Hand-over note: visit to the garden-machine chain, small-lawn range

The customer wants a compact robotic lawn mower for town gardens. Buyers have lawns of up to 600 m² with slopes and narrow beds, and they don't want to collect clippings. The mower works inside a boundary wire and returns by itself to a charging station. We expect 4,000 a year.

What it must do:
- Keep 600 m² mown, working between 7:00 and 21:00.
- Run 2 hours on a charge, at a mean draw of 32 W.
- Climb 40 % slopes.
- Cut at any height from 25 to 60 mm, set by the owner.
- Leave no more than 45 mm uncut inside its own width on each side.
- Go a full season on one cutter, with sharpening allowed.

Limits:
- Parked straight, it fits a shelter bay 480 mm long, 290 mm wide and 260 mm high.
- No more than 8 kg, since one person carries it.
- It lives outdoors in sun and rain: IP24.
- It will run into walls and trees under its own drive, every day, without harm.

Safety: EN 50636-2-107. A stop control must be in plain reach from above, and a break in its wiring must count as a stop. The cutter must stand within 2 seconds of a stop. Lifting the mower must stop it too.

The station already exists. It gives 29.4 V DC at up to 2.3 A through two sprung contacts, 56 mm apart and 87 mm above the ground, which press on the front of the arriving mower.

The maker moulds plastics and assembles garden machines. Assembly is by hand at benches, with screwdrivers and hand presses. There is no plastic welding, and motors and gearboxes are bought complete.

**Design reasoning**

**What the garden asks of the machine**

I size the drives at the 8 kg limit, a weight of 78.5 N. On a 40 % slope the pull is 78.5 × 0.371 = 29 N. Rolling on turf adds about a tenth of the normal load, 7 N. Two wheels of 62 mm radius then need 36 × 0.062 / 2 = 1.1 N·m each.

If two thirds of the weight lies on the driven wheels, they need a grip of (0.40 + 0.10) / 0.67 = 0.75. Smooth tyres won't give that on wet grass, so the tyres get lugs.

Other load cases:
- **Wall:** both wheels push at their rated 2 N·m, so the nose takes 2 × 2 / 0.062 = 65 N.
- **One drive wheel takes all the weight:** about 80 N.
- **Downhill on one caster:** with a third of the weight in front and the centre of mass 100 mm up, about 35 N. I use 40 N.
- **Root against the blade:** the same 65 N, sideways.

**How it stands and steers**

| Choice | Taken | Weighed against it |
|---|---|---|
| Steering | two driven rear wheels, two front casters | One middle caster needs the room under the nose's middle that the charging contacts and their leads take. Four driven wheels double the gearmotors and scrub the turf in turns. |
| Cutter | rigid four-point blade, driven directly | Loose razor blades need less power but are consumables, against the one-season wish. A belt adds a second spindle and a tensioner. |
| Height setting | motor and blade slide in the body | Moving the whole deck needs several guides. A top knob would come up through the keypad and stop button. |
| Front end | separate nose box | One long tub would need seals on both turning caster stems. |

The blade lies 134 mm ahead of the axle and is 180 mm across. The hub caps stand 127 mm from the centre line, so 127 − 90 = 37 mm stays uncut on each side. The blade passes the drive bay and the guard's front diagonals at about 3 mm.

**Wheel drives**

| | Needed | Given |
|---|---|---|
| Torque per wheel | 1.1 N·m | 2 rated, 4.5 peak |
| Speed | – | 60 rpm, 0.39 m/s |
| 12 mm shaft, 80 N at 21 mm | 80 × 21 / 170 = 10 MPa | stainless steel 420 |

Each drive is a 42 mm brushless motor with a 36 mm planetary gearbox of 71:1. A turned aluminium flange centres it in the tub and holds the shaft seal. The wheel sits on a 10 mm hexagon. The supplier must confirm that the gearbox bearings take 80 N at that overhang.

**Blade, cup and height screw**

The blade motor gives 0.11 N·m at 4,000 rpm, which is 46 W. The tips run at π × 0.18 × 66.7 = 38 m/s. The motor stands in a die-cast aluminium cup, which carries its heat to the outside air.

The cup slides from 20 to 70 mm of cutting height. A collar under the tub's floor and a bored acetal guide above it hold the cup. At the lowest setting they span 39 mm of it. An M8 × 1.25 screw beside the cup moves it and locks itself. It's turned from below with a 6 mm key, with the mower switched off. The full range takes 50 / 1.25 = 40 turns, which is slow, but owners seldom change it.

A greased O-ring seals the cup: a 2.5 mm cord in a gap of about 2.17 mm, so 13 % squeeze.

**Keeping hands out and stopping**

A comb guard with teeth down to 20 mm, the blade's lowest setting, runs round the blade's front and sides; the wheels and the drive bay stand behind it. If the teeth ended at 36 mm, the blade would turn under their tips below a cut of 34 mm and could reach a foot. Teeth 36 mm long instead of 20 would bend (36 / 20)³ = 5.8 times as far toward a blade that passes at 3 mm. So they're thickened outward, from 4.3 to 7.8 mm at the root, which makes them (7.8 / 4.3)³ = 6 times as stiff, and they run up the skirt's outside as ribs. The red stop cap is 43 mm across and moves 3 mm. Its spring gives about 1.8 N/mm and is pressed in by 6 to 9 mm, so the force runs from 11 to 16 N. Two Hall latches conduct only while the cap is up, so a broken lead reads as a stop. One clears a latch circuit that cuts the wheels and shorts the blade's windings until START is pressed.

Each caster stem drops 5 mm when the nose is lifted, and its magnet leaves a Hall sensor. A lift at the rear is left to the tilt sensor, which must allow the 22° of a 40 % slope; by then the axle is about 100 mm up. The rear needs a sensor that trips when its wheels lose their load; how their fixed drives can give way for it has to be worked out.

**Rain**

The lid presses a 3 mm gasket to 173.5 − 171.2 = 2.3 mm, a squeeze of 23 %. Lid screws have bonded seals, and the cover's sockets have O-rings. The nose isn't sealed: it drains through its chin, and its board must be varnished.

**The nose against a wall**

A flat wall meets the nose at its seam, which stands out furthest. The 65 N acts there 147 − 107 = 40 mm above the joint with the tub, which makes 2.6 N·m. The nose tips about the tub's front edge, 9 and 24 mm ahead of the two screw rows. Each rear screw takes 2,600 × 24 / (2 × (24² + 9²)) = 47 N, which is little for a 4.2 mm screw. A tree at the nose's corner, 110 mm off the middle, also twists the joint by 65 × 110 = 7,150 N·mm. If the screws slip, one of the two 4 mm pegs takes 7,150 / 57 + 65 / 2 = 158 N, 13 MPa in shear.

**Pieces, materials, processes**

At 4,000 a year, moulds are justified for the large shells and for the wheels.

| Pieces | Material | Process and what it asks |
|---|---|---|
| Tub, nose, nose lid, guard, drive wheels | PA6-GF30 | moulded; 1° draft on walls, slides for side openings |
| Lid | PC-ABS | moulded |
| Top cover, keypad pod, stop cap | ASA | moulded; it stands sunlight |
| Caster wheels; hub caps | PA6; PP | moulded; snap features must flex |
| Stem bushes, stop plunger, cup guide | acetal | moulded; guide then bored |
| Tyres; gasket and seals | natural rubber; EPDM | pressed |
| Motor cup | aluminium A380 | die-cast, then turned |
| Drive flanges, blade hub | 6061-T6 | turned and drilled |
| Height screw | stainless 303 | turned, socket broached |
| Blade | stainless 420, 2 mm | laser cut, hardened, eight edges ground |
| Caster rods | S355, zinc plated, 8 mm | bent |
| Charging contacts | stainless 304 | stamped |
| Battery strap | galvanised steel | laser cut and bent |
| Keypad film; battery pad | PET; foam | die cut |
| Stop spring | stainless 304 | coiled |
| Three circuit boards | FR4 | etched and soldered |

Bought parts include the motors with gearboxes, battery, wire coils, magnets, shaft seals, O-rings, wheel bushes and fasteners.

**Power and leads**

Two hours at 32 W is 64 Wh. Seven 18650 cells of 2.5 Ah would give only 65 Wh, and the charging diode costs about 5 % by keeping them just short of full. So the pack has seven cells of 3.0 Ah in series, 25.9 V × 3.0 Ah = 78 Wh, and seven cells charge at the station's 29.4 V. The pack lies low over the axle, under a strap that also carries the main board.

Each motor has one lead with phases and Hall wires. The blade's lead has a loop for the 50 mm of travel. The nose's leads rise through a chimney with a slit rubber seal. The plugs of blade, wheels, nose and keypad differ.

**Assembly and service**

1. Fit both drives from outside, then the height screw, cup guide and blade motor in its cup.
2. Lay in the battery, then the strap and main board.
3. Build the nose with its casters, and screw it under the tub.
4. Build the lid with cover and pod.
5. Fit guard, hub, blade and wheels.
6. Close the lid with eight screws from below.

The lid goes on last, so it comes off for the battery with everything else in place. Strap and board then lift out together, once the plugs are pulled and four screws are out.

**Check against the brief**

| Target | Verdict |
|---|---|
| 600 m² | Met on area: 0.18 × 0.39 × 7,200 s = 505 m² a charge. A charge takes 3.0 / 2.3 = 1.3 h and about 0.5 h more as the current falls, 1.8 h in all, so four runs with three charges between them take 4 × 2 + 3 × 1.8 = 13.4 of the 14 h and cover over three times the lawn. Even coverage to be tested. |
| 2 h at 32 W | Met at that mean with a new pack: 78 × 0.95 = 74 Wh, and 74 / 32 = 2.3 h. Once it has lost 1 − 64 / 74 = 14 % it misses; the supplier must say after how many charges. The blade alone takes more at full load, so the run is to be tested on a lawn. |
| 40 % slope | Torque met, 2 against 1.1 N·m; wet grip to be tested |
| 25 to 60 mm cut | Met, 20 to 70 mm |
| 45 mm uncut | Met, 37 mm |
| One season per cutter | To be tested |
| Bay 480 × 290 × 260 mm | Met, about 414 × 254 × 227 mm with casters trailing. Swung sideways they span about 330 mm, so on backing out they can strike the bay's walls; how to make them swing inward there has to be worked out, without a fixed stop, which would block them in turns. |
| 8 kg | Met, 7.15 kg |
| IP24 | To be tested |
| Wall contact | To be tested; the steady push of a flat wall puts only 47 N on a screw, but daily impacts are harder, above all on the nose's corners |
| Blade stands in 2 s | To be tested; estimate 1.2 s, depending on winding resistance |
| Stop control, broken wire | Reach from above met; the circuit's response to be tested |
| Stop on lifting | Missed at the rear without a sensor there; with it, to be tested, above all from the rear |
| EN 50636-2-107 | Missed until the rear lift sensor is in; then to be tested |
| Station contacts | Met: 56 mm apart, flat front face from 82 to 92 mm |
| Boundary wire and return | Two coils in the nose sense the wire; following it and docking to be tested |
| Life outdoors | Open: the outer plastics other than ASA need UV-stabilised grades, and the bare A380 cup a finish against corrosion |
| Hand assembly, no plastic welding | Met: screws, press and snap fits, glue, and circlips and nuts, which need pliers and spanners |

Two weak spots remain. Teeth as long as these flatten more grass before it's cut and catch on more bumps than short ones, so the cut and rough ground have to be tried with them, and the foot test must be run at 20 mm, from behind too, where the drive bay ends 32 mm up and the blade turns lower, close ahead of it. At the tallest setting the cup's wall is inside its collar, which leaves mainly the floor to shed heat. The motor's temperature has to be measured there.

The model that follows doesn't yet have the rear lift sensor. It must be in before the model's release; without it, people could be hurt.

design.py (build123d, millimetres) builds the pieces and their assembly, and ends with product, the parts list, where each made piece names the folder of its shop programs. Its other words: bodies: what moves as one, the first standing still; joins: how the copies of a body hold; joints: a tree, each at 0 in the pose drawn; holds_by: the pair that keeps a setting, or hand, or load; lifted: off the floor for this move; stops: copies that meet at the end of a range; couples: gears, screws, belts and cables; rolls: how it runs on the floor; springs: their two ends; cables: drawn only; order: each copy with the way it comes from, and how far; show: about six seconds of the product at work; along: threaded on before the wire is fixed; yearly: how many are made in a year; spec: the ratings, loads, sizes and flows of such a product; turn: leaves its place by turning; drives: what moves each axis; tools: tool points with their payload; unit: two parts of one bought reducer or screw. Part 1 of 3:

FILE: design.py
"""Compact perimeter-wire robotic lawn mower.

The origin lies on the lawn under the rear axle; the nose points to -y and the mower's left is +x.
Places in plan are (x, ahead), ahead of the rear axle; an outline's corners are (x, ahead, radius).
"""
import functools
import math

from build123d import *


DRAFT = math.tan(math.radians(1))  # on walls
SLIGHT = math.tan(math.radians(0.6))  # on ribs, bosses and bores

# Screws for plastics: diameter, length, pilot hole, clearance hole, boss
BIG_D, BIG_L, BIG_PILOT, BIG_CLEAR, BIG_BOSS = 4.2, 16, 3.3, 4.6, 8.4
MID_D, MID_L, MID_PILOT, MID_CLEAR, MID_BOSS = 3.5, 13, 2.8, 3.9, 7
SMALL_D, SMALL_L, SMALL_PILOT, SMALL_BOSS = 2.9, 9.5, 2.3, 6
LONG_L = 25  # of the nose screws
BONDED_ID, BONDED_WEB, BONDED_OD, BONDED_T, BONDED_LIP = 4.5, 5.7, 7, 1, 0.15  # a bonded seal M4, under the lid's screws
TOWER_D, TOWER_BORE, TOWER_ROOF = 14.6, 9.6, 3.5  # a hollow post that takes a screw from below

# Flanged bushes
BUSH_OD, BUSH_L, BUSH_FLANGE, BUSH_T = 10, 7.5, 15, 1
STEM_BORE, STEM_GRIP = 8.3, 0.1  # those of the stems are acetal and wide, so that a wet caster still drops by its weight

# Tub
WALL = 3.5
SEAM_Z, BAND_Z, FOOT_Z = 163, 146, 107  # the lid's seam, the rim band's lower edge, the floor
SHELL = [(0, -69, 900), (115, -60, 17), (124, 81, 9), (68, 115, 12), (63, 208, 12), (108, 217, 7), (104, 255, 9), (47, 274, 6), (30, 296, 9), (0, 302, 80)]
SHELL_LEAN = [7, 12, 4, 2.2, 5, 5, 4, 3, 3]  # how far each side has drawn in at the floor
BAND_STEP = 1.3
HANDLE_W, HANDLE_WALL = 15, 2.5
TONGUE_IN, RIM_IN, TONGUE_Z = 2.9, 4.4, 171.2  # the tongue that presses the gasket
ARCH_R = 69.5
BAY_X, BAY_REAR, BAY_FRONT, BAY_Z = 85, -45, 42, 32
BAY = [(BAY_X, BAY_REAR, 22), (BAY_X, BAY_FRONT, 8)]  # its rear corners leave a way for the screwdriver inside the wheels
WELL, WELL_Z = [(50, 86, 20), (50, 200, 20)], 90  # the sunk floor round the blade motor
LID_SCREWS = [(82, -43, 168), (96, 68, 188), (86, 236, 168), (44, 252, 168)]  # x, ahead, height of the joint
GUARD_SCREWS = [(64, 72), (36, 211)]
NOSE_SCREWS = [(23, 273), (18, 288)]
GUARD_PEGS, NOSE_PEGS, PEG_D, PEG_L, PEG_PLAY = [(50, 74)], [(28.5, 282)], 4, 3, 0.2  # under the floor; they locate guard and nose
PASSAGE_AHEAD, PASSAGE_D, PASSAGE_WALL, PASSAGE_Z = 278, 16, 2.5, 119  # the chimney for the nose's leads; it passes their plug
PLUG_D, PLUG_L, PLUG_FLANGE = 17.2, 5, 1.5  # the cable seal in it
NOSE_LEAD_HOLE, CHARGE_LEAD_HOLE = (0, -2.5, 3.5), (3, 2.5, 1.8)  # x, ahead, diameter
VENT_AHEAD, VENT_HOLE, VENT_D, VENT_T = -50.5, 7, 13, 0.3  # the breather, which also lets the buzzer's sound out
RIB = 2.8  # at the root

# Lid, cover and pod
CROWN = [(-90, 188, 0), (-42, 188, 12), (2, 210.5, 110), (95, 210.5, 700), (262, 189, 400), (330, 174, 0)]  # ahead, height, radius
COVER_T, COVER_ROUND, COVER_GAP, LID_WALL = 3, 1.2, 0.2, 3.5
COVER = [(0, -73, 900), (121, -64, 20), (125, 82, 9), (71, 119, 12), (64, 207, 15), (108, 214, 9), (100, 271, 13), (49, 286, 4), (33, 303, 7), (0, 309, 90)]
COVER_SCREWS, COVER_POST = [(70, -30), (92, 44), (66, 237)], 15  # and the posts' ends below the crown
POST_RING, POST_CORD, POST_SEAT, POST_SQUEEZED = 10, 2, 14.2, 1.6  # an O-ring round each socket's mouth keeps the socket dry
LEDGE_Z, LEDGE_IN = 177, 5.5
GROOVE_IN, GROOVE_W, GROOVE_Z = 2.5, 3.1, 173.5
GASKET_W, GASKET_T = 3, 3  # it grips its groove and stays in the lid
POD = [(44.5, 96, 15), (44.5, 216, 15)]
POD_Z, POD_WALL, POD_ROOF = 222, 2.5, 3
BEAD_H, SCUPPER_X, SCUPPER_W = 1, 27, 2  # the raised rim round the film, and the four notches that let the rain off
SEAT_Z, KERB_IN, KERB_UP = 191, 3.9, 5  # the lid's seat for the pod and the kerb round it
POD_SEAL_T, POD_SEAL_H = 2, 4  # squeezed to 1.6 between kerb and pod
SEAT_WINDOW = [(24, 116, 6), (24, 198, 6)]
POD_SCREWS, POD_CORING_Z = [(31, 110), (31, 202)], 205  # their bosses are cored from under the film
FILM_IN, FILM_T, FILM_HOLE = 4, 0.2, 3.8
KEYS, KEY_HOLE = [(25, 125), (25, 148)], 16
LAMPS, LAMP_HOLE = [(0, 125), (-9, 146), (0, 146), (9, 146)], 3
PIPE_D, PIPE_HEAD, PIPE_HEAD_T, PIPE_L = 2.9, 3.6, 0.6, 12  # a light pipe
RAIN_X, RAIN_AHEAD, RAIN_D, RAIN_L, RAIN_HOLE = 5, 203, 2.5, 20, 2.7
BOARD_T = 1.6
KEYPAD = [(36, 116, 2), (36, 196, 1), (20, 196, 2), (20, 208, 2)]
KEYPAD_Z, KEYPAD_SCREW, KEYPAD_HOLE = 206.9, (13, 136), 19.5

# Stop button
STOP_AHEAD, STOP_D, STOP_Z, STOP_T, STOP_TRAVEL = 174, 43, 226.5, 2, 3
# It is guided over 27 mm: the cap's stem runs in an acetal bush, and the acetal plunger under it in a tube of the pod
STOP_FLOOR_Z, STOP_SKIRT_Z, STOP_STEM, STOP_SPIGOT, STOP_BOSS = 213.5, 220, 7.85, 5.6, 14.4
STOP_RING, STOP_CORD, STOP_GLAND = 7.5, 1.3, 1.7  # the greased O-ring is shut in between the bush and a lip of the pod
PLUNGER_D, PLUNGER_L, PLUNGER_WEB, TUBE_BORE, TUBE_D = 14.3, 17, 1.8, 14.2, 18.2
STOP_MAGNET_D, STOP_MAGNET_L, STOP_SENSOR_X = 10, 3, 12.5  # the magnet's middle passes the Hall latches at half stroke
SPOUT_W, SPOUT_H = 10, 5  # the well drains through the pod's left side
SPRING_D, SPRING_WIRE, SPRING_COILS, SPRING_FREE = 19, 1.3, 2.5, 17
SPRING_L = STOP_Z - STOP_T - STOP_FLOOR_Z
STOP_END_Z = STOP_FLOOR_Z - POD_WALL
STOP_BUSH_Z = STOP_Z - STOP_T - STOP_TRAVEL - BUSH_T  # the stroke ends on the bush's flange
STOP_GLAND_Z = STOP_BUSH_Z + BUSH_T - BUSH_L - STOP_GLAND

# Nose
NOSE = [(33, 304, 5), (46, 287, 6), (118, 274, 5), (114, 312, 6), (82, 323, 150), (40, 329, 4), (30, 339, 5), (0, 344, 80)]
NOSE_Z, NOSE_SEAM_Z, NOSE_TOP_Z, NOSE_WALL, NOSE_ROUND = 106, 147, 161, 3.5, 4.5
NOSE_LIP = 3
CHIN, CHIN_Z, CHIN_ROUND = [(37, 310, 6), (37, 334.5, 7), (0, 342, 80)], 80, 4.5
NECK_X, NECK_REAR, NECK_Z = 33, 264, 94  # the trough that is screwed under the tub
NOSE_LID_SCREWS = [(-68, 311), (0, 323), (68, 311)]
COIL_X, COIL_AHEAD, COIL_POCKET, COIL_Z, COIL_D, COIL_L = 52, 308, 20, 86, 13, 20
SENSOR = [(36, 315, 3), (50, 296, 3), (108, 285, 2), (107, 306, 3), (76, 317, 20), (36, 323, 3), (25, 333, 3)]
SENSOR_Z = 139
CONTACT_X, CONTACT_W, CONTACT_T, CONTACT_R = 28, 8, 1, 5
CONTACT_FRONT, CONTACT_Z, CONTACT_TOP_Z, CONTACT_TAIL, CONTACT_SCREW = 340.5, 77, 92, 314, 321
PAD_W = 12
SPACER_D, SPACER_L, SPACER_BOSS, SPACER_WASHER = 5, 15, 11, 0.5  # a steel sleeve takes the contact screw's pull, and lifts the terminal off the floor
PAD_CORING, DRAINS, DRAIN_D = 5, [(14, 330)], 6  # the nose is not sealed: it drains through the chin
GUTTER, DAM_AHEAD, DAM_Z = (8, 24, 298, 304), 310, 102  # rain that falls between tub and nose leaves by two slots, behind a dam

# Guard
GUARD = [(121.5, 40, 0), (113, 176, 8), (19, 239, 6), (17, 263, 5)]
COLLAR = [(108, 30, 0), (109, 83, 7), (77, 103, 4), (79, 135, 22), (64, 147, 4), (59, 290, 0)]
GUARD_Z, GUARD_REAR, SHOULDER_X, SHOULDER_Z, SHOULDER_RISE = 56, 67, 117, 78, 0.26
DOME_X, DOME_AHEAD, DOME_Z, DOME_R = 58, 166, 51, 50
SLOT_W, SLOT_FIRST, SLOT_STEP, SLOT_ANGLE = 3.6, (111.5, 90), (-1.2, 16.2), 34
SLOT_LENGTHS = [33, 42, 48, 48, 47, 46]
TOOTH_Z, TOOTH_ROOT, TOOTH_TIP, TOOTH_FLARE = 20, 4.8, 3.6, 2.5  # they reach down to the blade's lowest setting
TOOTH_T, TOOTH_RISE = 8, 12  # they are thicker than the skirt, outward, and run up its outside as ribs
TOOTH_FIRST, TOOTH_PITCH, SIDE_TEETH, FRONT_TEETH = 70, 15.6, 7, 10
SKIRT_WALL, DRIVER_HOLE = 4.5, 10.5

# Wheel drives
AXLE_Z, WHEEL_X, WHEEL_W = 62, 107, 36
TYRE_R, TYRE_ROUND, LUGS, LUG_BASE, LUG_TOP, LUG_TURN = 58, 10, 16, 6, 3.6, 6
RIM_R, RIM_WALL, RIM_FLANGE = 46.5, 3, 2.5
RIM_SEAT_R, RIM_KEYS = 45, 4
WHEEL_WEB, WHEEL_BOSS, WHEEL_RIBS = 8, 17.5, 8
AXLE_D, AXLE_HEX, AXLE_PLAY, AXLE_SCREW = 12, 10, 0.1, 5  # the gearbox's shaft ends in a hexagon
GEAR_FACE_X, GEAR_D, GEAR_L, GEAR_PILOT, GEAR_PILOT_H, GEAR_PCD = 86, 36, 47, 22, 2.5, 28  # 36 mm planetary gearbox
DRIVE_MOTOR_D, DRIVE_MOTOR_L, GEAR_RATIO, WHEEL_RPM, WHEEL_TORQUE = 42, 36, 71, 60, 2
OUTLET_X, OUTLET_W, OUTLET_L, OUTLET_DEPTH = 8, 6, 13, 8  # the motor's sunk socket; its lead is plugged in after the drive has passed the port
PORT_D, PORT_X, PORT_COLLAR, PORT_CORD = 46, 92, 55, 2  # the drive's opening in the bay
FLANGE_D, FLANGE_T, FLANGE_PCD, FLANGE_PLAY = 68, 4, 58, 0.15
SEAL_OD, SEAL_W, SHAFT_CLEAR = 19, 5, 14
GEAR_CORD, SLEEVE_L, SLEEVE_BORE, SLEEVE_GROOVE, SLEEVE_GROOVE_W = 1.5, 3.5, 36.3, 38.4, 2  # the flange's sleeve, with an O-ring on the gearbox
CAP_D, CAP_T, CAP_CROWN, CAP_PROUD = 47, 2.2, 0.8, 2
CAP_SEAT_R, CAP_LEG_R, CAP_LEG_T, CAP_LEG_W, CAP_BARB, CAP_PLAY = 24.3, 23, 1.5, 8, 0.6, 0.15
CAP_FOOT, CAP_CATCH, CAP_LEG = 9, 12, 14.5  # depths under the cap's crown

# Casters
PIVOT_X, PIVOT_AHEAD, PIVOT_Z, PIVOT_TOP_Z, PIVOT_BOSS = 101, 292, 93, 124, 18
CASTER_R, CASTER_W, CASTER_TRAIL, CASTER_SIPES = 39, 28, 25, 16
CASTER_FACE_R, CASTER_RIM_R, CASTER_BOSS_END = 32.5, 27.3, 5
RIGHT_CASTER_TURN, LEFT_CASTER_TURN = 30, 20
ROD_D, ROD_BEND_R, ROD_LEG, ROD_KNEE_Z, ROD_CROOK_Z = 8, 10, 28, 69, 82
ROD_TOP_Z, ROD_END, CASTER_DROP, CASTER_END_PLAY = 133, 11, 5, 0.6
CASTER_BEAD_R, CASTER_BEAD_W = 28.2, 2  # keeps the tyre on
WASHER_T, CLIP_T, CLIP_GROOVE, CLIP_SLOT = 1.6, 0.8, 7.6, 0.9  # ISO 7089 M8 and DIN 471 for an 8 mm shaft
CASTER_BACK = 0.5 - CASTER_W / 2  # the hub's inner face, along the axle
STEM_CLIPS = [PIVOT_Z - BUSH_T - WASHER_T - CLIP_T, PIVOT_TOP_Z + BUSH_T + CASTER_DROP]
AXLE_CLIPS = [CASTER_BACK - BUSH_T - WASHER_T - CLIP_T, CASTER_BOSS_END + BUSH_T + WASHER_T + CASTER_END_PLAY]

# Cutter
BLADE_AHEAD, BLADE_D, BLADE_T, BLADE_RPM = 134, 180, 2, 4000
CUT_LOW, CUT_SET, CUT_HIGH = 20, 55, 70  # cutting heights: least, as set, most
BLADE_WAIST_R, BLADE_TIP_W, BLADE_EDGE_FROM, BLADE_BEVEL, BLADE_LAND = 40, 12, 46, 25, 0.3
HUB_D, HUB_T, HUB_PILOT, HUB_SKIRT, HUB_BOSS, HUB_PCD, HUB_TOP, HUB_MOUTH = 56, 8, 20, 3, 16, 36, 15, 9
CUP_OVER_BLADE, CUP_D, CUP_BORE, CUP_FLOOR, CUP_L = 17.5, 69, 59.3, 5, 96
EAR_Z, EAR_T, EAR_W, NOTCH_W, NOTCH_Z = 78.5, 10.5, 16, 10, 82
MOTOR_D, MOTOR_L, MOTOR_PILOT, MOTOR_PCD, MOTOR_NECK, SHAFT_D, SHAFT_FLAT = 57, 56, 25, 38, 12, 8, 7  # 57 mm brushless motor
MOTOR_RING, MOTOR_CORD, MOTOR_GROOVE_W, MOTOR_GROOVE_H = 48, 1.5, 2.1, 1.15  # the O-ring under the motor's face
LEAD_OFFSET, LEAD_D, LEAD_PITCH, LEAD_RELIEF, LEAD_RELIEF_W = 49, 8, 1.25, 6.4, 2.5  # the height screw
LEAD_HEAD, LEAD_HEAD_H, LEAD_KEY, LEAD_KEY_L, LEAD_KEY_HOLE, LEAD_KEY_HOLE_L = 14, 8, 6.1, 5, 6.2, 6
LEAD_END_D, LEAD_END_L, LEAD_END_HOLE, LEAD_END_HOLE_L, LEAD_CENTRE = 4, 11, 3.3, 14, 4.6  # the thread in its end, for the upper stop, and the centre at its mouth
JOURNAL_D, JOURNAL_PLAY, JOURNAL_BOSS = 10, 0.1, 15.5
LEAD_RING, LEAD_CORD, LEAD_GROOVE, LEAD_GROOVE_Z, LEAD_GROOVE_W = 7.5, 1.5, 7.6, 4.5, 2  # the O-ring in its journal
LEAD_CLIP_T, LEAD_CLIP_GROOVE, LEAD_CLIP_SLOT, SHIM_T = 1, 9.6, 1.1, 0.5  # DIN 471 and DIN 988 for a 10 mm shaft
WAVE_ID, WAVE_OD, WAVE_T, WAVE_H = 10.2, 16, 0.25, 0.9  # the wave washer at its working height
RING_BORE, RING_CORD, RING_SEAT, RING_WALL, RING_Z = 68, 2.5, 73.3, 3, 98.5  # the cup's O-ring is greased, and squeezed by an eighth
# The cup is guided over 39 mm at least: by a collar under the tub's floor, and by the bored guide over it
GUIDE_PLAY, GUIDE_WALL, GUIDE_LEAD, GUIDE_EAR_Z, GUIDE_TOP_Z, GUIDE_SCREW = 0.2, 3, 0.6, 107, 133, (34, 30)
CUP_COLLAR_Z, CUP_COLLAR_PLAY = 77, 0.3  # the collar's lower end
CUP_Z = CUT_SET + CUP_OVER_BLADE
LEAD_AHEAD = BLADE_AHEAD + LEAD_OFFSET

# Battery, its strap and the main board
PACK_X, PACK_REAR, PACK_FRONT, PACK_Z, PACK_H = 132, -39, 31, 88, 22  # seven 18650 cells
FOAM, FOAM_T, FOAM_SQUEEZED = [(56, -14, 3), (56, 10, 3)], 4, 2.7
STRAP_T, STRAP_R, STRAP_REAR, STRAP_FRONT, STRAP_LEG_X, STRAP_END_X, STRAP_FOOT_Z = 2, 2, -31, 29, 78, 108, 149
STRAP_SCREWS = [(97, -22), (97, 16)]
STRAP_Z = PACK_Z + PACK_H + FOAM_SQUEEZED
STANDOFFS, STANDOFF_D, STANDOFF_L = [(x, ahead) for ahead in (-25, 21) for x in (-62, 0, 62)], 4.2, 25
MAIN = [(72, -44, 3), (72, 47, 3)]
MAIN_Z = STRAP_Z + STANDOFF_L
SOCKETS = {"battery": (-65, -2), "charge": (65, -2), "right drive": (-47, 40), "blade": (-9, 40), "nose": (20, 40), "left drive": (43, 40), "keypad": (30, -38)}
KEYPAD_SOCKET, SENSOR_SOCKET, SOCKET_H = (22, 190), (22, 323), 7

UP = (Align.CENTER, Align.CENTER, Align.MIN)
DOWN = (Align.CENTER, Align.CENTER, Align.MAX)
SIDE = Plane((0, 0, 0), x_dir=(0, -1, 0), z_dir=(-1, 0, 0))  # sketches on it are (ahead, height)
CUT = Mode.SUBTRACT


# ---- Sketches and features ----

def both(half):
    """The left half's corners or places, followed by their twins on the right."""
    return [*half, *[(-p[0], *p[1:]) for p in reversed(half) if p[0]]]


def moved(corners, inset):
    """An outline with its sides moved inward, all alike or each by its own amount; the radii follow."""
    count = len(corners)
    insets = inset if isinstance(inset, list) else [inset] * count
    points = [Vector(u, v) for u, v, _ in corners]
    sense = math.copysign(1, sum(points[k - 1].cross(points[k]).Z for k in range(count)))
    result = []
    for k, (point, corner) in enumerate(zip(points, corners)):
        before, after = (point - points[k - 1]).normalized(), (points[(k + 1) % count] - point).normalized()
        turn = before.cross(after).Z
        point += (after * insets[k - 1] - before * insets[k]) * (sense / turn)
        shrink = math.copysign(1, turn * sense) * (insets[k - 1] + insets[k]) / 2
        result.append((point.X, point.Y, corner[2] and max(corner[2] - shrink, 1)))
    return result


def rounded(corners):
    """The face inside corners (u, v, radius)."""
    points, runs = [Vector(u, v) for u, v, _ in corners], []
    for k, (point, (_, _, radius)) in enumerate(zip(points, corners)):
        before, after = (point - points[k - 1]).normalized(), (points[(k + 1) % len(points)] - point).normalized()
        half = math.acos(before.dot(after)) / 2
        reach, bulge = radius * math.tan(half), radius * (1 / math.cos(half) - 1)
        runs.append((point - before * reach, point + (after - before).normalized() * bulge, point + after * reach))
    edges = []
    for k, run in enumerate(runs):
        edges.append(Edge.make_line(runs[k - 1][2], run[0]))
        if corners[k][2]:
            edges.append(Edge.make_three_point_arc(*run))
    return Face(Wire(edges))


def plan(corners, z, inset=0):
    """A level sketch of an outline at height z."""
    return rounded([(x, -ahead, r) for x, ahead, r in moved(corners, inset)]).moved(Pos(0, 0, z))


def sharp(points):
    return rounded([(u, v, 0) for u, v in points])


def section(points):
    """A sketch to revolve about z, from (radius, z) or (radius, z, corner radius)."""
    return Plane.XZ * rounded([(*p, 0)[:3] for p in points])


def walls(corners, z0, z1, inset=0, lean=DRAFT, mode=Mode.ADD):
    """A drafted prism from z0, where it has that inset, narrowing toward z1."""
    loft([plan(corners, z0, inset), plan(corners, z1, inset + abs(z1 - z0) * lean)], ruled=True, mode=mode)


def posts(places, d, z0, z1, lean=SLIGHT, mode=Mode.ADD):
    """Round bosses or holes, d across at z0 and widening toward z1."""
    wide = d + 2 * abs(z1 - z0) * lean
    with Locations(*[(x, -ahead, min(z0, z1)) for x, ahead, *_ in places]):
        if lean:
            Cone(*((d / 2, wide / 2) if z0 < z1 else (wide / 2, d / 2)), abs(z1 - z0), align=UP, mode=mode)
        else:
            Cylinder(d / 2, abs(z1 - z0), align=UP, mode=mode)


def holes(places, d, z0, z1):
    posts(places, d, z0, z1, 0, CUT)


def pilots(places, d, mouth, floor, mode=CUT):
    """Cored holes for tapping screws, d across at the mouth."""
    posts(places, d, mouth, floor, -SLIGHT, mode)


def tower_bores(places, top, bottom, mode=CUT):
    """The way for a screw and its driver, up a tower."""
    posts(places, TOWER_BORE, top - TOWER_ROOF, bottom, mode=mode)
    posts(places, BIG_CLEAR, top - TOWER_ROOF - 1, top + 1, 0, mode)


def box(x0, x1, rear, front):
    return [(x0, rear, 0), (x1, rear, 0), (x1, front, 0), (x0, front, 0)]


def around(pcd, start=45):
    """Four places on a bolt circle."""
    return [(pcd / 2 * math.cos(math.radians(start + 90 * k)), pcd / 2 * math.sin(math.radians(start + 90 * k))) for k in range(4)]


def flatted(d, flat):
    """The section of a shaft with a flat toward +x."""
    x = flat - d / 2
    y = math.sqrt(d * d / 4 - x * x)
    return Face(Wire([Edge.make_three_point_arc((x, y), (-d / 2, 0), (x, -y)), Edge.make_line((x, -y), (x, y))]))


def hexagon(flats):
    return rounded([(*tuple(Vector(flats / math.sqrt(3), 0).rotate(Axis.Z, 60 * k))[:2], 0) for k in range(6)])


def at(x, ahead, z):
    return Location((x, -ahead, z))


def on_crown(x, ahead, depth=0):
    """A place that lies depth under a straight run of the crown, and slopes with it."""
    (a, za, _), (b, zb, _) = next(pair for pair in zip(CROWN, CROWN[1:]) if pair[1][0] >= ahead)
    slope = (zb - za) / (b - a)
    return at(x, ahead, za + slope * (ahead - a) - depth * math.hypot(1, slope)) * Rot(-math.degrees(math.atan(slope)), 0, 0)


def crown_z(ahead):
    """The crown's height at that place, to the millimetre."""
    return round(on_crown(0, ahead).position.Z)


@functools.cache
def under_crown(depth):
    """All that lies more than depth under the cover's top face."""
    with BuildPart() as body:
        extrude(SIDE * rounded(moved([*CROWN, (CROWN[-1][0], 100, 0), (CROWN[0][0], 100, 0)], depth)), 170, both=True)
    return body.part


def arch(radius, x):
    """The wheel arch's sketch at x: round over the wheel, level behind it."""
    top, front, rear = (0, AXLE_Z + radius), (radius, AXLE_Z), -2 * radius
    slant = radius * math.sqrt(0.5)
    line = Wire.make_polygon([front, (rear, AXLE_Z), (rear, top[1]), top], close=False)
    return (SIDE * Face(Wire([*line.edges(), Edge.make_three_point_arc(top, (slant, AXLE_Z + slant), front)]))).moved(Pos(x, 0, 0))


def cut_arches(radius):
    """Both wheel arches, which open outward for the side cores."""
    inner, outer = BAY_X - 10, WHEEL_X + WHEEL_W
    wide = radius + (outer - inner) * DRAFT
    loft([arch(wide, -outer), arch(radius, -inner), arch(radius, inner), arch(wide, outer)], ruled=True, mode=CUT)


def axle_end(side, x):
    """A place on the rear axle whose z points outward; side is 1 on the left and -1 on the right."""
    return Location((side * x, 0, AXLE_Z), (0, side * 90, 0))


# ---- Tub ----

def foot_plan(z, wall):
    """The tub's leaning sides at height z, moved in by wall."""
    share = (BAND_Z - z) / (BAND_Z - FOOT_Z)
    return plan(both(SHELL), z, [wall + BAND_STEP + (lean - BAND_STEP) * share for lean in SHELL_LEAN + SHELL_LEAN[::-1]])


def handle_plans():
    """The left grip's opening and the channel under its bar."""
    bar = moved([SHELL[2], SHELL[3], SHELL[4], SHELL[5]], [0, 0, 0, HANDLE_W])
    outside = moved([SHELL[2], SHELL[3], SHELL[4], SHELL[5]], [-BAND_STEP, 0, -BAND_STEP, HANDLE_WALL])
    inside = moved([SHELL[2], SHELL[3], SHELL[4], SHELL[5]], [-BAND_STEP, 0, -BAND_STEP, HANDLE_W - HANDLE_WALL])
    opening = [(*bar[0][:2], 1.5), SHELL[3], SHELL[4], (*bar[3][:2], 1.5)]
    return opening, [(*p[:2], 1.2) for p in (outside[0], inside[0], inside[3], outside[3])]


@functools.cache
def tub_room():
    with BuildPart() as room:
        loft([foot_plan(FOOT_Z + WALL, WALL), foot_plan(BAND_Z, WALL), plan(both(SHELL), TONGUE_Z + 1, RIM_IN - 0.1)], ruled=True)
        cut_arches(ARCH_R + WALL)
        walls(both(BAY), BAND_Z, BAY_Z + WALL, WALL - 0.2)
        walls(both(WELL), FOOT_Z + 2 * WALL, WELL_Z + WALL, WALL - 0.1)
    return room.part


@functools.cache
def motor_collar():
    """The collar that carries a wheel drive, along z from the bay's wall."""
    root = BAY_X - 3 - PORT_X
    with BuildPart() as collar:
        posts([(0, 0)], PORT_COLLAR, 0, root, DRAFT)
        posts(around(FLANGE_PCD), MID_BOSS + 1, 0, root, DRAFT)
    return collar.part


@functools.cache
def motor_port():
    """The opening, the O-ring's seat and the screw holes of a collar."""
    with BuildPart() as port:
        posts([(0, 0)], PORT_D, BAY_X - 7 - PORT_X, 1)
        posts([(0, 0)], PORT_D + 1.6 * PORT_CORD, -1.35 * PORT_CORD, 1, 0)
        posts([(0, 0)], PORT_D + 1.6 * PORT_CORD, -0.6, 1, 0.5)
        pilots(around(FLANGE_PCD), MID_PILOT, 1, FLANGE_T - MID_L - 1, Mode.ADD)
    return port.part


def guide_screws():
    return both([(GUIDE_SCREW[0], BLADE_AHEAD + way * GUIDE_SCREW[1]) for way in (-1, 1)])


def tower_base(ahead):
    """Behind the axle a tower stands on the shelf over the wheel, elsewhere on the floor."""
    return AXLE_Z + ARCH_R + 2 if ahead < 0 else FOOT_Z + 1


@functools.cache
def tub_bosses():
    """All that stands on the tub's floor or hangs under it."""
    floor, well_floor = FOOT_Z + WALL - 1, WELL_Z + WALL - 1
    clear, rear, front = DRIVE_MOTOR_D / 2 + 3, BAY_REAR + WALL - 0.4, BAY_FRONT - WALL + 1
    ribs = [(x, a, b, top) for x, top in ((20, PACK_Z), (52, PACK_Z), (PACK_X / 2 + 1.5, PACK_Z + 12)) for a, b in ((rear, -clear), (clear, front))]
    with BuildPart() as bosses:
        # Ribs under and round the battery
        for x, a, b, top in both([*ribs, (36, PACK_FRONT + 0.3, front, PACK_Z + 12), (36, rear, PACK_REAR, PACK_Z + 12)]):
            walls(box(x - RIB / 2, x + RIB / 2, a, b), BAY_Z + WALL - 1, top, lean=0.9 * SLIGHT)
        # Towers for the lid's screws; bosses for guard, nose, battery strap and guide; the ring round the motor cup; the chimney
        for x, ahead, top in LID_SCREWS:
            posts(both([(x, ahead)]), TOWER_D, top, tower_base(ahead))
        posts(both(GUARD_SCREWS + NOSE_SCREWS), BIG_BOSS, FOOT_Z + BIG_L + 0.5, floor)
        posts(both(STRAP_SCREWS), MID_BOSS, STRAP_FOOT_Z, AXLE_Z + ARCH_R + 1)
        posts(guide_screws(), MID_BOSS, GUIDE_EAR_Z, well_floor)
        posts([(0, BLADE_AHEAD)], RING_SEAT + 2 * RING_WALL, RING_Z, well_floor, DRAFT)
        posts([(0, PASSAGE_AHEAD)], PASSAGE_D + 2 * PASSAGE_WALL, PASSAGE_Z, floor, DRAFT)
        # The height screw's bearing, tied to that ring
        posts([(0, LEAD_AHEAD)], JOURNAL_BOSS, RING_Z, well_floor, DRAFT)
        walls(box(-RIB / 2, RIB / 2, BLADE_AHEAD + RING_SEAT / 2 + 1, LEAD_AHEAD), well_floor, RING_Z - 0.5, lean=SLIGHT)
        # Under the floor: the collar that guides the cup, and the pegs for guard and nose
        posts([(0, BLADE_AHEAD)], CUP_D + 2 * WALL, CUP_COLLAR_Z, well_floor, DRAFT)
        posts(both(GUARD_PEGS + NOSE_PEGS), PEG_D, FOOT_Z + 1 - PEG_L, floor, 0)
        posts(both(GUARD_PEGS + NOSE_PEGS), PEG_D, FOOT_Z + 1 - PEG_L, FOOT_Z - PEG_L, -0.6)
    return bosses.part


@functools.cache
def tub_holes():
    """The holes through its floor and in its bosses."""
    well_floor, blade = WELL_Z + WALL, [(0, BLADE_AHEAD)]
    with BuildPart() as bores:
        for x, ahead, top in LID_SCREWS:
            tower_bores(both([(x, ahead)]), top, tower_base(ahead) - 4, Mode.ADD)
        pilots(both(GUARD_SCREWS + NOSE_SCREWS), BIG_PILOT, FOOT_Z - 1, FOOT_Z + BIG_L - 2, Mode.ADD)
        pilots(both(STRAP_SCREWS), MID_PILOT, STRAP_FOOT_Z + 1, STRAP_FOOT_Z - MID_L, Mode.ADD)
        pilots(guide_screws(), MID_PILOT, GUIDE_EAR_Z + 1, GUIDE_EAR_Z - MID_L + 1, Mode.ADD)
        # The motor cup's opening with the seat of its O-ring, and the height screw's bore
        posts(blade, RING_SEAT, well_floor, RING_Z + 1)
        posts(blade, CUP_D + CUP_COLLAR_PLAY, CUP_COLLAR_Z, well_floor + 1)
        posts([(0, LEAD_AHEAD)], JOURNAL_D + JOURNAL_PLAY, RING_Z, WELL_Z - 1)
        posts([(0, LEAD_AHEAD)], JOURNAL_D, WELL_Z + 1.2, WELL_Z - 1, 0.5)
        # The cable passage to the nose, and the breather
        posts([(0, PASSAGE_AHEAD)], PASSAGE_D, PASSAGE_Z + 1, FOOT_Z - 1)
        posts([(0, VENT_AHEAD)], VENT_HOLE, AXLE_Z + ARCH_R - 1, BAND_Z - 8, 0)
    return bores.part


def make_tub():
    opening, channel = handle_plans()
    with BuildPart() as tub:
        # Rim band, with a carrying grip across each side of the waist
        walls(both([*SHELL[:2], (*SHELL[2][:2], 60), *SHELL[6:]]), SEAM_Z, BAND_Z)
        fillet(tub.edges().group_by(Axis.Z)[-1], 1)
        for side in (1, -1):
            walls([(side * x, ahead, r) for x, ahead, r in opening], SEAM_Z + 1, BAND_Z - 1, lean=-DRAFT, mode=CUT)
            walls([(side * x, ahead, r) for x, ahead, r in channel], BAND_Z - 1, SEAM_Z - HANDLE_WALL, 0.2, mode=CUT)
        walls(both(SHELL), SEAM_Z, TONGUE_Z, TONGUE_IN)
        # Leaning sides, wheel arches, drive bay and motor well
        loft([foot_plan(FOOT_Z, 0), foot_plan(BAND_Z, 0)], ruled=True)
        cut_arches(ARCH_R)
        walls(both(BAY), AXLE_Z + ARCH_R + 2, BAY_Z)
        fillet(tub.edges().group_by(Axis.Z)[0], 2)
        walls(both(WELL), FOOT_Z + 1, WELL_Z)
        add([motor_collar().moved(axle_end(side, PORT_X)) for side in (1, -1)])
        add([tub_room(), *(motor_port().moved(axle_end(side, PORT_X)) for side in (1, -1))], mode=CUT)
        add(tub_bosses())
        add(tub_holes(), mode=CUT)
    return tub.part


def make_gasket():
    with BuildPart() as gasket:
        inset = GROOVE_IN + (GROOVE_W - GASKET_W) / 2
        extrude(plan(both(SHELL), 0, inset), GASKET_T, dir=(0, 0, 1))
        extrude(plan(both(SHELL), 0, inset + GASKET_W), GASKET_T, dir=(0, 0, 1), mode=CUT)
    return gasket.part


def make_cable_seal():
    """Its flange's underside lies at z = 0. It is slit with a knife to each hole, so that the leads can be laid in; the slits are left out"""
    r = PLUG_D / 2
    with BuildPart() as seal:
        revolve(section([(0, -PLUG_L), (r - 1, -PLUG_L), (r, 1.5 - PLUG_L), (r, 0), (r + 1.5, 0), (r + 1.5, PLUG_FLANGE, 0.6), (0, PLUG_FLANGE)]), Axis.Z)
        for x, ahead, d in both([NOSE_LEAD_HOLE, CHARGE_LEAD_HOLE]):
            holes([(x, ahead)], d, -PLUG_L, PLUG_FLANGE)
    return seal.part


# ---- Lid, cover, pod and stop button ----

LID_TOP = COVER_T + COVER_GAP  # under the crown
COVER_RINGS = [on_crown(x, ahead, COVER_T + POST_SQUEEZED / 2) for x, ahead in both(COVER_SCREWS)]


@functools.cache
def lid_room():
    with BuildPart() as room:
        walls(both(SHELL), SEAM_Z - 1, POD_Z, LEDGE_IN + LID_WALL - 0.2)
        add(under_crown(LID_TOP + LID_WALL), mode=Mode.INTERSECT)
        walls(both(POD), POD_Z, SEAT_Z - LID_WALL, KERB_IN - 0.7, mode=CUT)
        for x, ahead in COVER_SCREWS:
            posts(both([(x, ahead)]), MID_BOSS + 8, crown_z(ahead) - COVER_POST - LID_WALL, POD_Z, DRAFT, CUT)
    return room.part


@functools.cache
def lid_kerb():
    with BuildPart() as kerb:
        walls(both(POD), SEAT_Z - 2, POD_Z, KERB_IN - 0.1)
        add(under_crown(-KERB_UP), mode=Mode.INTERSECT)
    return kerb.part


@functools.cache
def lid_bosses():
    with BuildPart() as bosses:
        for x, ahead, top in LID_SCREWS:
            posts(both([(x, ahead)]), BIG_BOSS, top, POD_Z)
        add(under_crown(LID_TOP + 1), mode=Mode.INTERSECT)
        for x, ahead, top in LID_SCREWS:
            pilots(both([(x, ahead)]), BIG_PILOT, top - 1, max(top + BIG_L - 2.5, crown_z(ahead) - 7.5))
    return bosses.part


@functools.cache
def lid_groove():
    with BuildPart() as groove:
        walls(both(SHELL), SEAM_Z - 1, GROOVE_Z, GROOVE_IN, SLIGHT)
        walls(both(SHELL), SEAM_Z - 1, GROOVE_Z, GROOVE_IN + GROOVE_W, -SLIGHT, CUT)
    return groove.part


def make_lid():
    with BuildPart() as lid:
        # Stepped sides under the crown
        walls(both(SHELL), SEAM_Z, LEDGE_Z)
        fillet(lid.edges().group_by(Axis.Z)[-1], 2)
        chamfer(lid.edges().group_by(Axis.Z)[0], 0.5)
        walls(both(SHELL), LEDGE_Z - 1, POD_Z, LEDGE_IN)
        add(under_crown(LID_TOP), mode=Mode.INTERSECT)
        add(lid_kerb())
        add(lid_room(), mode=CUT)
        add(lid_groove(), mode=CUT)
        add(lid_bosses())
        # Seat for the pod
        walls(both(POD), POD_Z, SEAT_Z, KERB_IN + POD_WALL - 0.3, mode=CUT)
        extrude(plan(both(SEAT_WINDOW), SEAT_Z - 5), 6, dir=(0, 0, 1), mode=CUT)
        holes(both(POD_SCREWS), MID_CLEAR, SEAT_Z - 5, SEAT_Z + 1)
        # Sockets for the cover's posts, each with the seat of an O-ring round its mouth
        for place in COVER_RINGS:
            extrude(Face(Wire.make_circle(POST_SEAT / 2)).moved(place * Pos(0, 0, -POST_SQUEEZED / 2)), 2 * POST_CORD, dir=(0, 0, 1), mode=CUT)
        for x, ahead in COVER_SCREWS:
            seat = crown_z(ahead) - COVER_POST
            posts(both([(x, ahead)]), MID_BOSS + 1, seat, POD_Z, DRAFT, CUT)
            holes(both([(x, ahead)]), MID_CLEAR, seat - 4, seat + 1)
    return lid.part


@functools.cache
def cover_posts():
    with BuildPart() as legs:
        for x, ahead in COVER_SCREWS:
            posts(both([(x, ahead)]), MID_BOSS, crown_z(ahead) - COVER_POST, POD_Z)
        add(under_crown(COVER_T - 0.5), mode=Mode.INTERSECT)
        for x, ahead in COVER_SCREWS:
            seat = crown_z(ahead) - COVER_POST
            pilots(both([(x, ahead)]), MID_PILOT, seat - 1, seat + MID_L - 2)
    return legs.part


def make_cover():
    with BuildPart() as cover:
        walls(both(COVER), LEDGE_Z - 10, POD_Z, -0.5)
        add(under_crown(0), mode=Mode.INTERSECT)
        top = [edge for face in cover.faces().filter_by(lambda face: face.normal_at().Z > 0.5) for edge in face.edges()]
        fillet([edge for edge in top if top.count(edge) == 1], COVER_ROUND)
        add(under_crown(COVER_T), mode=CUT)
        walls(both(POD), POD_Z, SEAT_Z - 5, KERB_IN - 1, mode=CUT)
        add(cover_posts())
    return cover.part


def make_pod_seal():
    """A band that is stretched round the kerb and stands on the cover; the pod slides over its rounded edge."""
    with BuildPart() as seal:
        walls(both(POD), SEAT_Z - 2, POD_Z, KERB_IN - POD_SEAL_T)
        add(under_crown(-POD_SEAL_H), mode=Mode.INTERSECT)
        top = [edge for face in seal.faces().filter_by(lambda face: face.normal_at().Z > 0.5) for edge in face.edges()]
        fillet([edge for edge in top if top.count(edge) == 1], 1.2)
        add(under_crown(0), mode=CUT)
        walls(both(POD), SEAT_Z - 2, POD_Z, KERB_IN, mode=CUT)
    return seal.part


@functools.cache
def pod_room():
    with BuildPart() as room:
        walls(both(POD), SEAT_Z - 2, POD_Z - POD_ROOF, POD_WALL - 0.3)
        posts([(0, STOP_AHEAD)], STOP_D + 1 + 2 * POD_WALL, STOP_END_Z, POD_Z, DRAFT, CUT)
        walls(box(0, POD[0][0], STOP_AHEAD - SPOUT_W / 2 - POD_WALL, STOP_AHEAD + SPOUT_W / 2 + POD_WALL), STOP_END_Z, POD_Z, lean=-DRAFT, mode=CUT)
    return room.part


@functools.cache
def stop_well():
    with BuildPart() as well:
        posts([(0, STOP_AHEAD)], STOP_D + 1, STOP_FLOOR_Z, POD_Z + 1, DRAFT)
    return well.part


@functools.cache
def spout(end):
    """The well's drain, from its wall out to x = end; it widens and falls on the way."""
    start, mouth = STOP_D / 2 - 1, [(STOP_AHEAD + u, STOP_FLOOR_Z + v, 0) for u, v, _ in box(-SPOUT_W / 2, SPOUT_W / 2, 0, SPOUT_H)]
    with BuildPart() as drain:
        loft([(SIDE * rounded(moved(mouth, (start - x) * DRAFT))).moved(Pos(x, 0, 0)) for x in (start, end)], ruled=True)
    return drain.part


def make_pod():
    roof, stop, board_top = POD_Z - POD_ROOF, [(0, STOP_AHEAD)], KEYPAD_Z + BOARD_T
    rain = both([(RAIN_X, RAIN_AHEAD)])
    with BuildPart() as pod:
        walls(both(POD), SEAT_Z, POD_Z + BEAD_H, -0.2)
        fillet(pod.edges().group_by(Axis.Z)[-1], 2.5)
        add(under_crown(0), mode=CUT)
        add(pod_room(), mode=CUT)
        # The film lies inside a rounded rim with four notches
        extrude(plan(both(POD), POD_Z - FILM_T, FILM_IN - 0.2), 2 * BEAD_H, dir=(0, 0, 1), mode=CUT)
        fillet(pod.faces().sort_by(Axis.Z)[-1].inner_wires()[0].edges(), 0.8)
        for x in (-SCUPPER_X, SCUPPER_X):
            walls(box(x - SCUPPER_W / 2, x + SCUPPER_W / 2, POD[0][1] - 1, POD[1][1] + 1), POD_Z - FILM_T, POD_Z + 2 * BEAD_H, lean=-0.2, mode=CUT)
        # The stop cap's well and its drain; the seat of bush and O-ring; the plunger's tube
        add([stop_well(), spout(POD[0][0] + 1)], mode=CUT)
        posts(stop, STOP_BOSS, STOP_BUSH_Z, STOP_FLOOR_Z - 1, DRAFT)
        holes(stop, BUSH_OD, STOP_GLAND_Z, STOP_BUSH_Z)
        posts(stop, BUSH_OD, STOP_BUSH_Z - 0.6, STOP_BUSH_Z, 0.5, CUT)
        holes(stop, STEM_BORE, STOP_END_Z, STOP_GLAND_Z)
        posts(stop, TUBE_D, STOP_END_Z - PLUNGER_L - STOP_TRAVEL, STOP_END_Z)
        posts(stop, TUBE_BORE, STOP_END_Z, SEAT_Z - 1, mode=CUT)
        # Bosses for the lid, the keypad board and the rain electrodes
        posts(both(POD_SCREWS), MID_BOSS, SEAT_Z, roof + 1)
        pilots(both(POD_SCREWS), MID_PILOT, SEAT_Z - 1, SEAT_Z + MID_L - 1)
        posts(both(POD_SCREWS), MID_D, POD_CORING_Z, POD_Z, mode=CUT)
        posts(both([KEYPAD_SCREW]) + rain, SMALL_BOSS, board_top, roof + 1)
        pilots(both([KEYPAD_SCREW]), SMALL_PILOT, board_top - 1, roof)
        posts(rain, RAIN_HOLE, roof, board_top - 1, mode=CUT)
        holes(rain, RAIN_HOLE, roof, POD_Z)
        # Openings under the film
        holes(both(KEYS), KEY_HOLE, roof - 1, POD_Z)
        holes(LAMPS, LAMP_HOLE, roof - 1, POD_Z)
    return pod.part


def make_keypad_film():
    with BuildPart() as film:
        extrude(plan(both(POD), 0, FILM_IN), FILM_T, dir=(0, 0, 1))
        holes([(0, STOP_AHEAD)], STOP_D + 1.5, 0, FILM_T)
        holes(LAMPS, FILM_HOLE, 0, FILM_T)
        holes(both([(RAIN_X, RAIN_AHEAD)]), RAIN_HOLE, 0, FILM_T)
    return film.part


def make_stop_cap():
    """Its crown lies at z = 0."""
    r, skirt, end = STOP_D / 2, STOP_SKIRT_Z - STOP_Z, STOP_END_Z - STOP_Z
    with BuildPart() as cap:
        revolve(section([(0, 0), (r - 0.2, 0, 3.5), (r, skirt), (r - STOP_T + 0.1, skirt), (r - STOP_T - 0.2, -STOP_T, 1.5), (0, -STOP_T)]), Axis.Z)
        posts([(0, 0)], STOP_STEM, end, -1)
        chamfer(cap.edges().group_by(Axis.Z)[0], 0.3)
        posts([(0, 0)], STOP_SPIGOT, end - PLUNGER_WEB + 0.1, end, 0)
        pilots([(0, 0)], MID_PILOT, end - PLUNGER_WEB, -STOP_T)
    return cap.part


def make_stop_plunger():
    """Its top lies at z = 0. It holds the magnet, and its rim runs in the pod's tube."""
    r, bore, hole = PLUNGER_D / 2, STOP_MAGNET_D / 2 + 0.1, STOP_SPIGOT / 2 + 0.05
    with BuildPart() as plunger:
        revolve(section([(hole, 0), (r - PLUNGER_L * DRAFT, 0, 0.6), (r, -PLUNGER_L), (bore + PLUNGER_L * SLIGHT, -PLUNGER_L), (bore, -PLUNGER_WEB), (hole, -PLUNGER_WEB)]), Axis.Z)
    return plunger.part


def make_stop_spring():
    with BuildPart() as spring:
        Cylinder(SPRING_D / 2, SPRING_L, align=UP)
        Cylinder(SPRING_D / 2 - SPRING_WIRE, SPRING_L, align=UP, mode=CUT)
    return spring.part


# ---- Nose ----

NECK = box(-NECK_X, NECK_X, NECK_REAR, CHIN[0][1] + 8)
NECK = [(x, ahead, 5) for x, ahead, _ in NECK]
PIVOTS, COILS, TERMINALS = both([(PIVOT_X, PIVOT_AHEAD)]), both([(COIL_X, COIL_AHEAD)]), both([(CONTACT_X, CONTACT_SCREW)])


@functools.cache
def nose_room():
    with BuildPart() as room:
        walls(both(NOSE), NOSE_SEAM_Z + NOSE_LIP + 1, NOSE_Z + NOSE_WALL, NOSE_WALL)
        walls(both(CHIN), NOSE_Z + 2 * NOSE_WALL, CHIN_Z + NOSE_WALL, NOSE_WALL + 0.3)
        walls(NECK, FOOT_Z + NOSE_WALL, NECK_Z + NOSE_WALL, NOSE_WALL)
        posts(COILS, COIL_D + 0.6, COIL_Z + NOSE_WALL, NOSE_Z + 2 * NOSE_WALL, DRAFT)
        # Over the neck the rear wall is open; the nose lid's apron shuts it
        walls(box(-NECK_X, NECK_X, NECK_REAR - 5, CHIN[0][1] + 1), FOOT_Z, NOSE_SEAM_Z + NOSE_LIP + 1, -0.3, -DRAFT)
    return room.part


@functools.cache
def chin():
    with BuildPart() as body:
        walls(both(CHIN), NOSE_Z + NOSE_WALL - 1, CHIN_Z, 0.3)
        fillet(body.edges().group_by(Axis.Z)[0], CHIN_ROUND)
    return body.part


@functools.cache
def contact_pad():
    """The raised pad that runs down the chin and under it, behind a charging contact."""
    half, top, front = PAD_W / 2, CONTACT_TOP_Z + 3, CONTACT_FRONT - CONTACT_T
    with BuildPart() as pad:
        extrude(Plane.XZ * rounded(both([(half - 0.3, CONTACT_Z, 0), (half, top, half - 0.5)])), front, dir=(0, -1, 0))
        extrude(SIDE * rounded([(CONTACT_TAIL - 1, CONTACT_Z, 1), (front, CONTACT_Z, CONTACT_R), (front, top, 0), (CONTACT_TAIL - 2, top, 0)]), PAD_W, both=True, mode=Mode.INTERSECT)
        # It is cored where the contact covers it
        walls(both([(CONTACT_W / 2 - 0.5, ahead, 1) for ahead in (CONTACT_SCREW + SPACER_D / 2 + 1.5, front - CONTACT_R - 0.5)]), CONTACT_Z, CHIN_Z + 1, mode=CUT)
    return pad.part


def pad_corings():
    """The sketches of the pockets that the contacts cover, on the pads' fronts."""
    pocket = [(CONTACT_W / 2 - 0.5, CHIN_Z + NOSE_WALL, 1), (CONTACT_W / 2 - 0.5, CONTACT_TOP_Z - 1, 1)]
    return [(Plane.XZ * rounded(both(pocket))).moved(at(side * CONTACT_X, CONTACT_FRONT - CONTACT_T, 0)) for side in (1, -1)]


def make_nose():
    floor = NOSE_Z + NOSE_WALL
    with BuildPart() as nose:
        walls(both(NOSE), NOSE_SEAM_Z, NOSE_Z)
        fillet(nose.edges().group_by(Axis.Z)[0], 2)
        walls(both(NOSE), NOSE_SEAM_Z, NOSE_SEAM_Z + NOSE_LIP, NOSE_WALL / 2 + 0.1)
        # Neck, caster bosses, coil pockets and chin
        walls(NECK, FOOT_Z, NECK_Z)
        posts(PIVOTS, PIVOT_BOSS, PIVOT_Z, floor - 1)
        posts(COILS, COIL_POCKET, COIL_Z, floor - 1, DRAFT)
        fillet(nose.edges().group_by(Axis.Z)[0], 3)
        with Locations((CONTACT_X, 0, 0), (-CONTACT_X, 0, 0)):
            add(contact_pad())
        extrude(pad_corings(), PAD_CORING, dir=(0, 1, 0), mode=CUT)
        add(chin())
        add(nose_room(), mode=CUT)
        # Bosses for the contacts' sleeves
        posts(TERMINALS, SPACER_BOSS, CONTACT_Z + SPACER_L, CHIN_Z + NOSE_WALL - 1)
        for end in (CONTACT_Z - 1, CONTACT_Z + SPACER_L + 1):
            posts(TERMINALS, SPACER_D + 0.1, CHIN_Z + NOSE_WALL, end, mode=CUT)
        # Drains in the chin; the neck's slots and its dam
        posts(both(DRAINS), DRAIN_D, CHIN_Z + NOSE_WALL, CHIN_Z - 1, mode=CUT)
        for side in (1, -1):
            walls([(side * x, ahead, 2.5) for x, ahead, _ in box(*GUTTER)], NECK_Z + NOSE_WALL, NECK_Z - 1, lean=-DRAFT, mode=CUT)
        walls(box(1 - NECK_X, NECK_X - 1, DAM_AHEAD - RIB / 2, DAM_AHEAD + RIB / 2), NECK_Z + NOSE_WALL - 1, DAM_Z)
        # Reamed seats of the caster bushes
        posts(PIVOTS, BUSH_FLANGE + 0.6, PIVOT_TOP_Z, floor - 1)
        holes(PIVOTS, BUSH_OD, PIVOT_Z, PIVOT_TOP_Z)
        # Bosses in the neck for the tub's pegs and the screws, and the towers that carry the sensor board
        posts(both(NOSE_PEGS), MID_BOSS + 0.5, FOOT_Z, NECK_Z + 1)
        pilots(both(NOSE_PEGS), PEG_D + PEG_PLAY, FOOT_Z, NECK_Z + NOSE_WALL)
        posts(both(NOSE_SCREWS), BIG_BOSS + 0.6, FOOT_Z, NECK_Z + 1)
        posts(both(NOSE_SCREWS), BIG_CLEAR, NECK_Z + NOSE_WALL, FOOT_Z + 1, mode=CUT)
        holes(both(NOSE_SCREWS), BIG_CLEAR, NECK_Z - 1, NECK_Z + NOSE_WALL)
        for place in NOSE_LID_SCREWS:
            base = NOSE_Z if place[0] else CHIN_Z
            posts([place], TOWER_D, SENSOR_Z, base + 1)
            tower_bores([place], SENSOR_Z, base - 1)
    return nose.part


def make_nose_lid():
    roof, board_top, rear = NOSE_TOP_Z - NOSE_WALL, SENSOR_Z + BOARD_T, NOSE[0][1]
    with BuildPart() as lid:
        walls(both(NOSE), NOSE_SEAM_Z, NOSE_TOP_Z)
        fillet(lid.edges().group_by(Axis.Z)[-1], NOSE_ROUND)
        chamfer(lid.edges().group_by(Axis.Z)[0], 0.4)
        walls(both(NOSE), NOSE_SEAM_Z, NOSE_SEAM_Z + NOSE_LIP + 0.3, NOSE_WALL / 2 - 0.1, mode=CUT)
        walls(both(NOSE), NOSE_SEAM_Z, roof, NOSE_WALL, mode=CUT)
        walls(box(3 - NECK_X, NECK_X - 3, rear + 0.6, rear + NOSE_WALL + 0.5), roof + 1, FOOT_Z + 0.5, lean=SLIGHT)
        posts(NOSE_LID_SCREWS, BIG_BOSS, board_top, roof + 1)
        pilots(NOSE_LID_SCREWS, BIG_PILOT, board_top - 1, roof)
    return lid.part


def make_contact():
    """The origin lies on the screw's axis, on the face that rests under its pad."""
    front, top, tail = CONTACT_FRONT - CONTACT_SCREW, CONTACT_TOP_Z - CONTACT_Z, CONTACT_TAIL - CONTACT_SCREW
    t = CONTACT_T
    with BuildPart() as contact:
        extrude(SIDE * rounded([(tail, 0, 0), (tail, -t, 0), (front, -t, CONTACT_R + t), (front, top, 0), (front - t, top, 0), (front - t, 0, CONTACT_R)]), CONTACT_W / 2, both=True)
        fillet(contact.edges().filter_by(Axis.Y).group_by(Axis.Z)[-1], 2)
        holes([(0, 0)], 3.2, -t, 0)
    return contact.part

# ---- Guard ----

@functools.cache
def guard_body(wall):
    """The guard's outside, or with wall the room under it."""
    skirt = both([(GUARD[0][0], GUARD[0][1], 0), *GUARD[1:]])
    rise = [(x, SHOULDER_Z + (SHOULDER_X - abs(x)) * SHOULDER_RISE - wall) for x in (-140, 0, 140)]
    with BuildPart() as body:
        extrude(Plane.XZ * sharp([*rise, (140, 0), (-140, 0)]), 300, dir=(0, -1, 0))
        with Locations(*[(x, -DOME_AHEAD, DOME_Z) for x in (-DOME_X, DOME_X)]):
            Sphere(DOME_R - wall, rotation=(0, 90, 0))
        walls(both(COLLAR), GUARD_Z, FOOT_Z + 1, wall - 0.8)
        walls(skirt, GUARD_Z - bool(wall), FOOT_Z - wall, wall and SKIRT_WALL, mode=Mode.INTERSECT)
        if not wall:
            sides = body.edges().filter_by(lambda e: min(abs(v.X) for v in e.vertices()) > COLLAR[-1][0] - 1 and e.geom_type != GeomType.BSPLINE)
            fillet(sides.filter_by(lambda e: all(abs(v.Z - SHOULDER_Z - (SHOULDER_X - abs(v.X)) * SHOULDER_RISE) < 0.01 and plan(skirt, v.Z, 1).distance_to(v) > 0.1 for v in e.vertices())), 2.5)
    return body.part


@functools.cache
def guard_slots():
    turn = math.radians(SLOT_ANGLE)
    with BuildPart() as slots:
        for k, length in enumerate(SLOT_LENGTHS):
            x, ahead = SLOT_FIRST[0] + k * SLOT_STEP[0], SLOT_FIRST[1] + k * SLOT_STEP[1]
            places = [Vector(x, ahead) + Vector(-math.cos(turn), math.sin(turn)) * along + Vector(math.sin(turn), math.cos(turn)) * across
                      for along, across in ((-1, -SLOT_W / 2), (length, -SLOT_W / 2), (length, SLOT_W / 2), (-1, SLOT_W / 2))]
            for side in (1, -1):
                walls([(side * p.X, p.Y, 1.3) for p in places], SHOULDER_Z - 6, FOOT_Z, 0.2, -DRAFT)
    return slots.part


@functools.cache
def guard_tooth():
    """One tooth, hanging from z = 0 and flat across y."""
    root, tip, length = TOOTH_ROOT / 2, TOOTH_TIP / 2, GUARD_Z - TOOTH_Z
    half = [(root, TOOTH_RISE + 1, 0), (root + TOOTH_FLARE, 1, 0), (root + TOOTH_FLARE, 0, 0), (root, -0.3, TOOTH_FLARE), (tip, -length, tip - 0.2)]
    with BuildPart() as tooth:
        extrude(Plane.XZ * rounded(both(half)), TOOTH_T, both=True)
        extrude(Plane.YZ * sharp(both([(0, TOOTH_RISE), (TOOTH_T / 2 - 0.1, 1), (TOOTH_T / 2 - 0.6, -length - 1)])), 10, both=True, mode=Mode.INTERSECT)
    return tooth.part


def tooth_places():
    """Along the teeth's middle, with their inner faces at the skirt's: an even pitch down each side, and another round the front."""
    line = plan(both(GUARD), GUARD_Z, SKIRT_WALL - TOOTH_T / 2).outer_wire()
    spot = lambda point: line.param_at_point(line.closest_points(point)[0]) * line.length
    start = spot(Vector(GUARD[0][0], -TOOTH_FIRST, GUARD_Z))
    start += TOOTH_FIRST + line.position_at(start / line.length).Y
    middle = spot(Vector(0, -GUARD[-1][1], GUARD_Z))
    corner = start + SIDE_TEETH * TOOTH_PITCH
    runs = [start + k * TOOTH_PITCH for k in range(SIDE_TEETH)] + [corner + k * (middle - corner) / FRONT_TEETH for k in range(FRONT_TEETH)]
    runs += [middle] + [2 * middle - run for run in runs]
    return [Plane(line.position_at(run / line.length), line.tangent_at(run / line.length), (0, 0, 1)).location for run in runs]


def guard_rear():
    """The sketch that opens the guard toward the wheels."""
    radius = ARCH_R + 1
    low, mid, high = [(radius * math.cos(a), AXLE_Z + radius * math.sin(a)) for a in (math.acos((GUARD_REAR - 0.5) / radius), 0.6, 0.9)]
    line = Wire.make_polygon([high, (0, high[1]), (0, 0), (GUARD_REAR + 0.8, 0), low], close=False)
    return SIDE * Face(Wire([*line.edges(), Edge.make_three_point_arc(low, mid, high)]))


def make_guard():
    with BuildPart() as guard:
        add(guard_body(0))
        add(guard_body(WALL), mode=CUT)
        add(guard_slots(), mode=CUT)
        add([guard_tooth().moved(place) for place in tooth_places()])
        extrude(guard_rear(), 140, both=True, mode=CUT)
        walls(both(WELL), FOOT_Z - WALL - 1, FOOT_Z + 1, -1, -DRAFT, CUT)
        holes(both(GUARD_SCREWS), BIG_CLEAR, FOOT_Z - WALL - 1, FOOT_Z + 1)
        holes(both(GUARD_PEGS), PEG_D + PEG_PLAY, FOOT_Z - WALL - 1, FOOT_Z + 1)
        posts(both(LID_SCREWS[1:2]), DRIVER_HOLE, FOOT_Z + 1, FOOT_Z - WALL - 1, mode=CUT)
    return guard.part


# ---- Wheels: z points outward along the axle, from the middle of the tread ----

CAP_Z = WHEEL_W / 2 + CAP_PROUD
CASTER_CAP_Z = CASTER_W / 2 + CAP_PROUD - 0.5
CAP_BARB_Z = -CAP_CATCH - CAP_BARB + CAP_PLAY - 0.05


def ring_parts(points, width, start, z0, z1):
    """Four parts of a ring, width across at z0 and narrower toward z1."""
    with BuildPart() as parts:
        spokes(4, start, CAP_LEG_R / 2, 2 * CAP_LEG_R, z0, z1, width)
        revolve(section(points), Axis.Z, mode=Mode.INTERSECT)
    return parts.part


def spokes(count, start, r0, r1, z0, z1, thick):
    """Radial ribs, thick at z0 and thinner toward z1."""
    rib = loft([plan(box(r0, r1, -thick / 2, thick / 2), z, abs(z - z0) * SLIGHT) for z in (z0, z1)], ruled=True, mode=Mode.PRIVATE)
    with PolarLocations(0, count, start):
        add(rib)
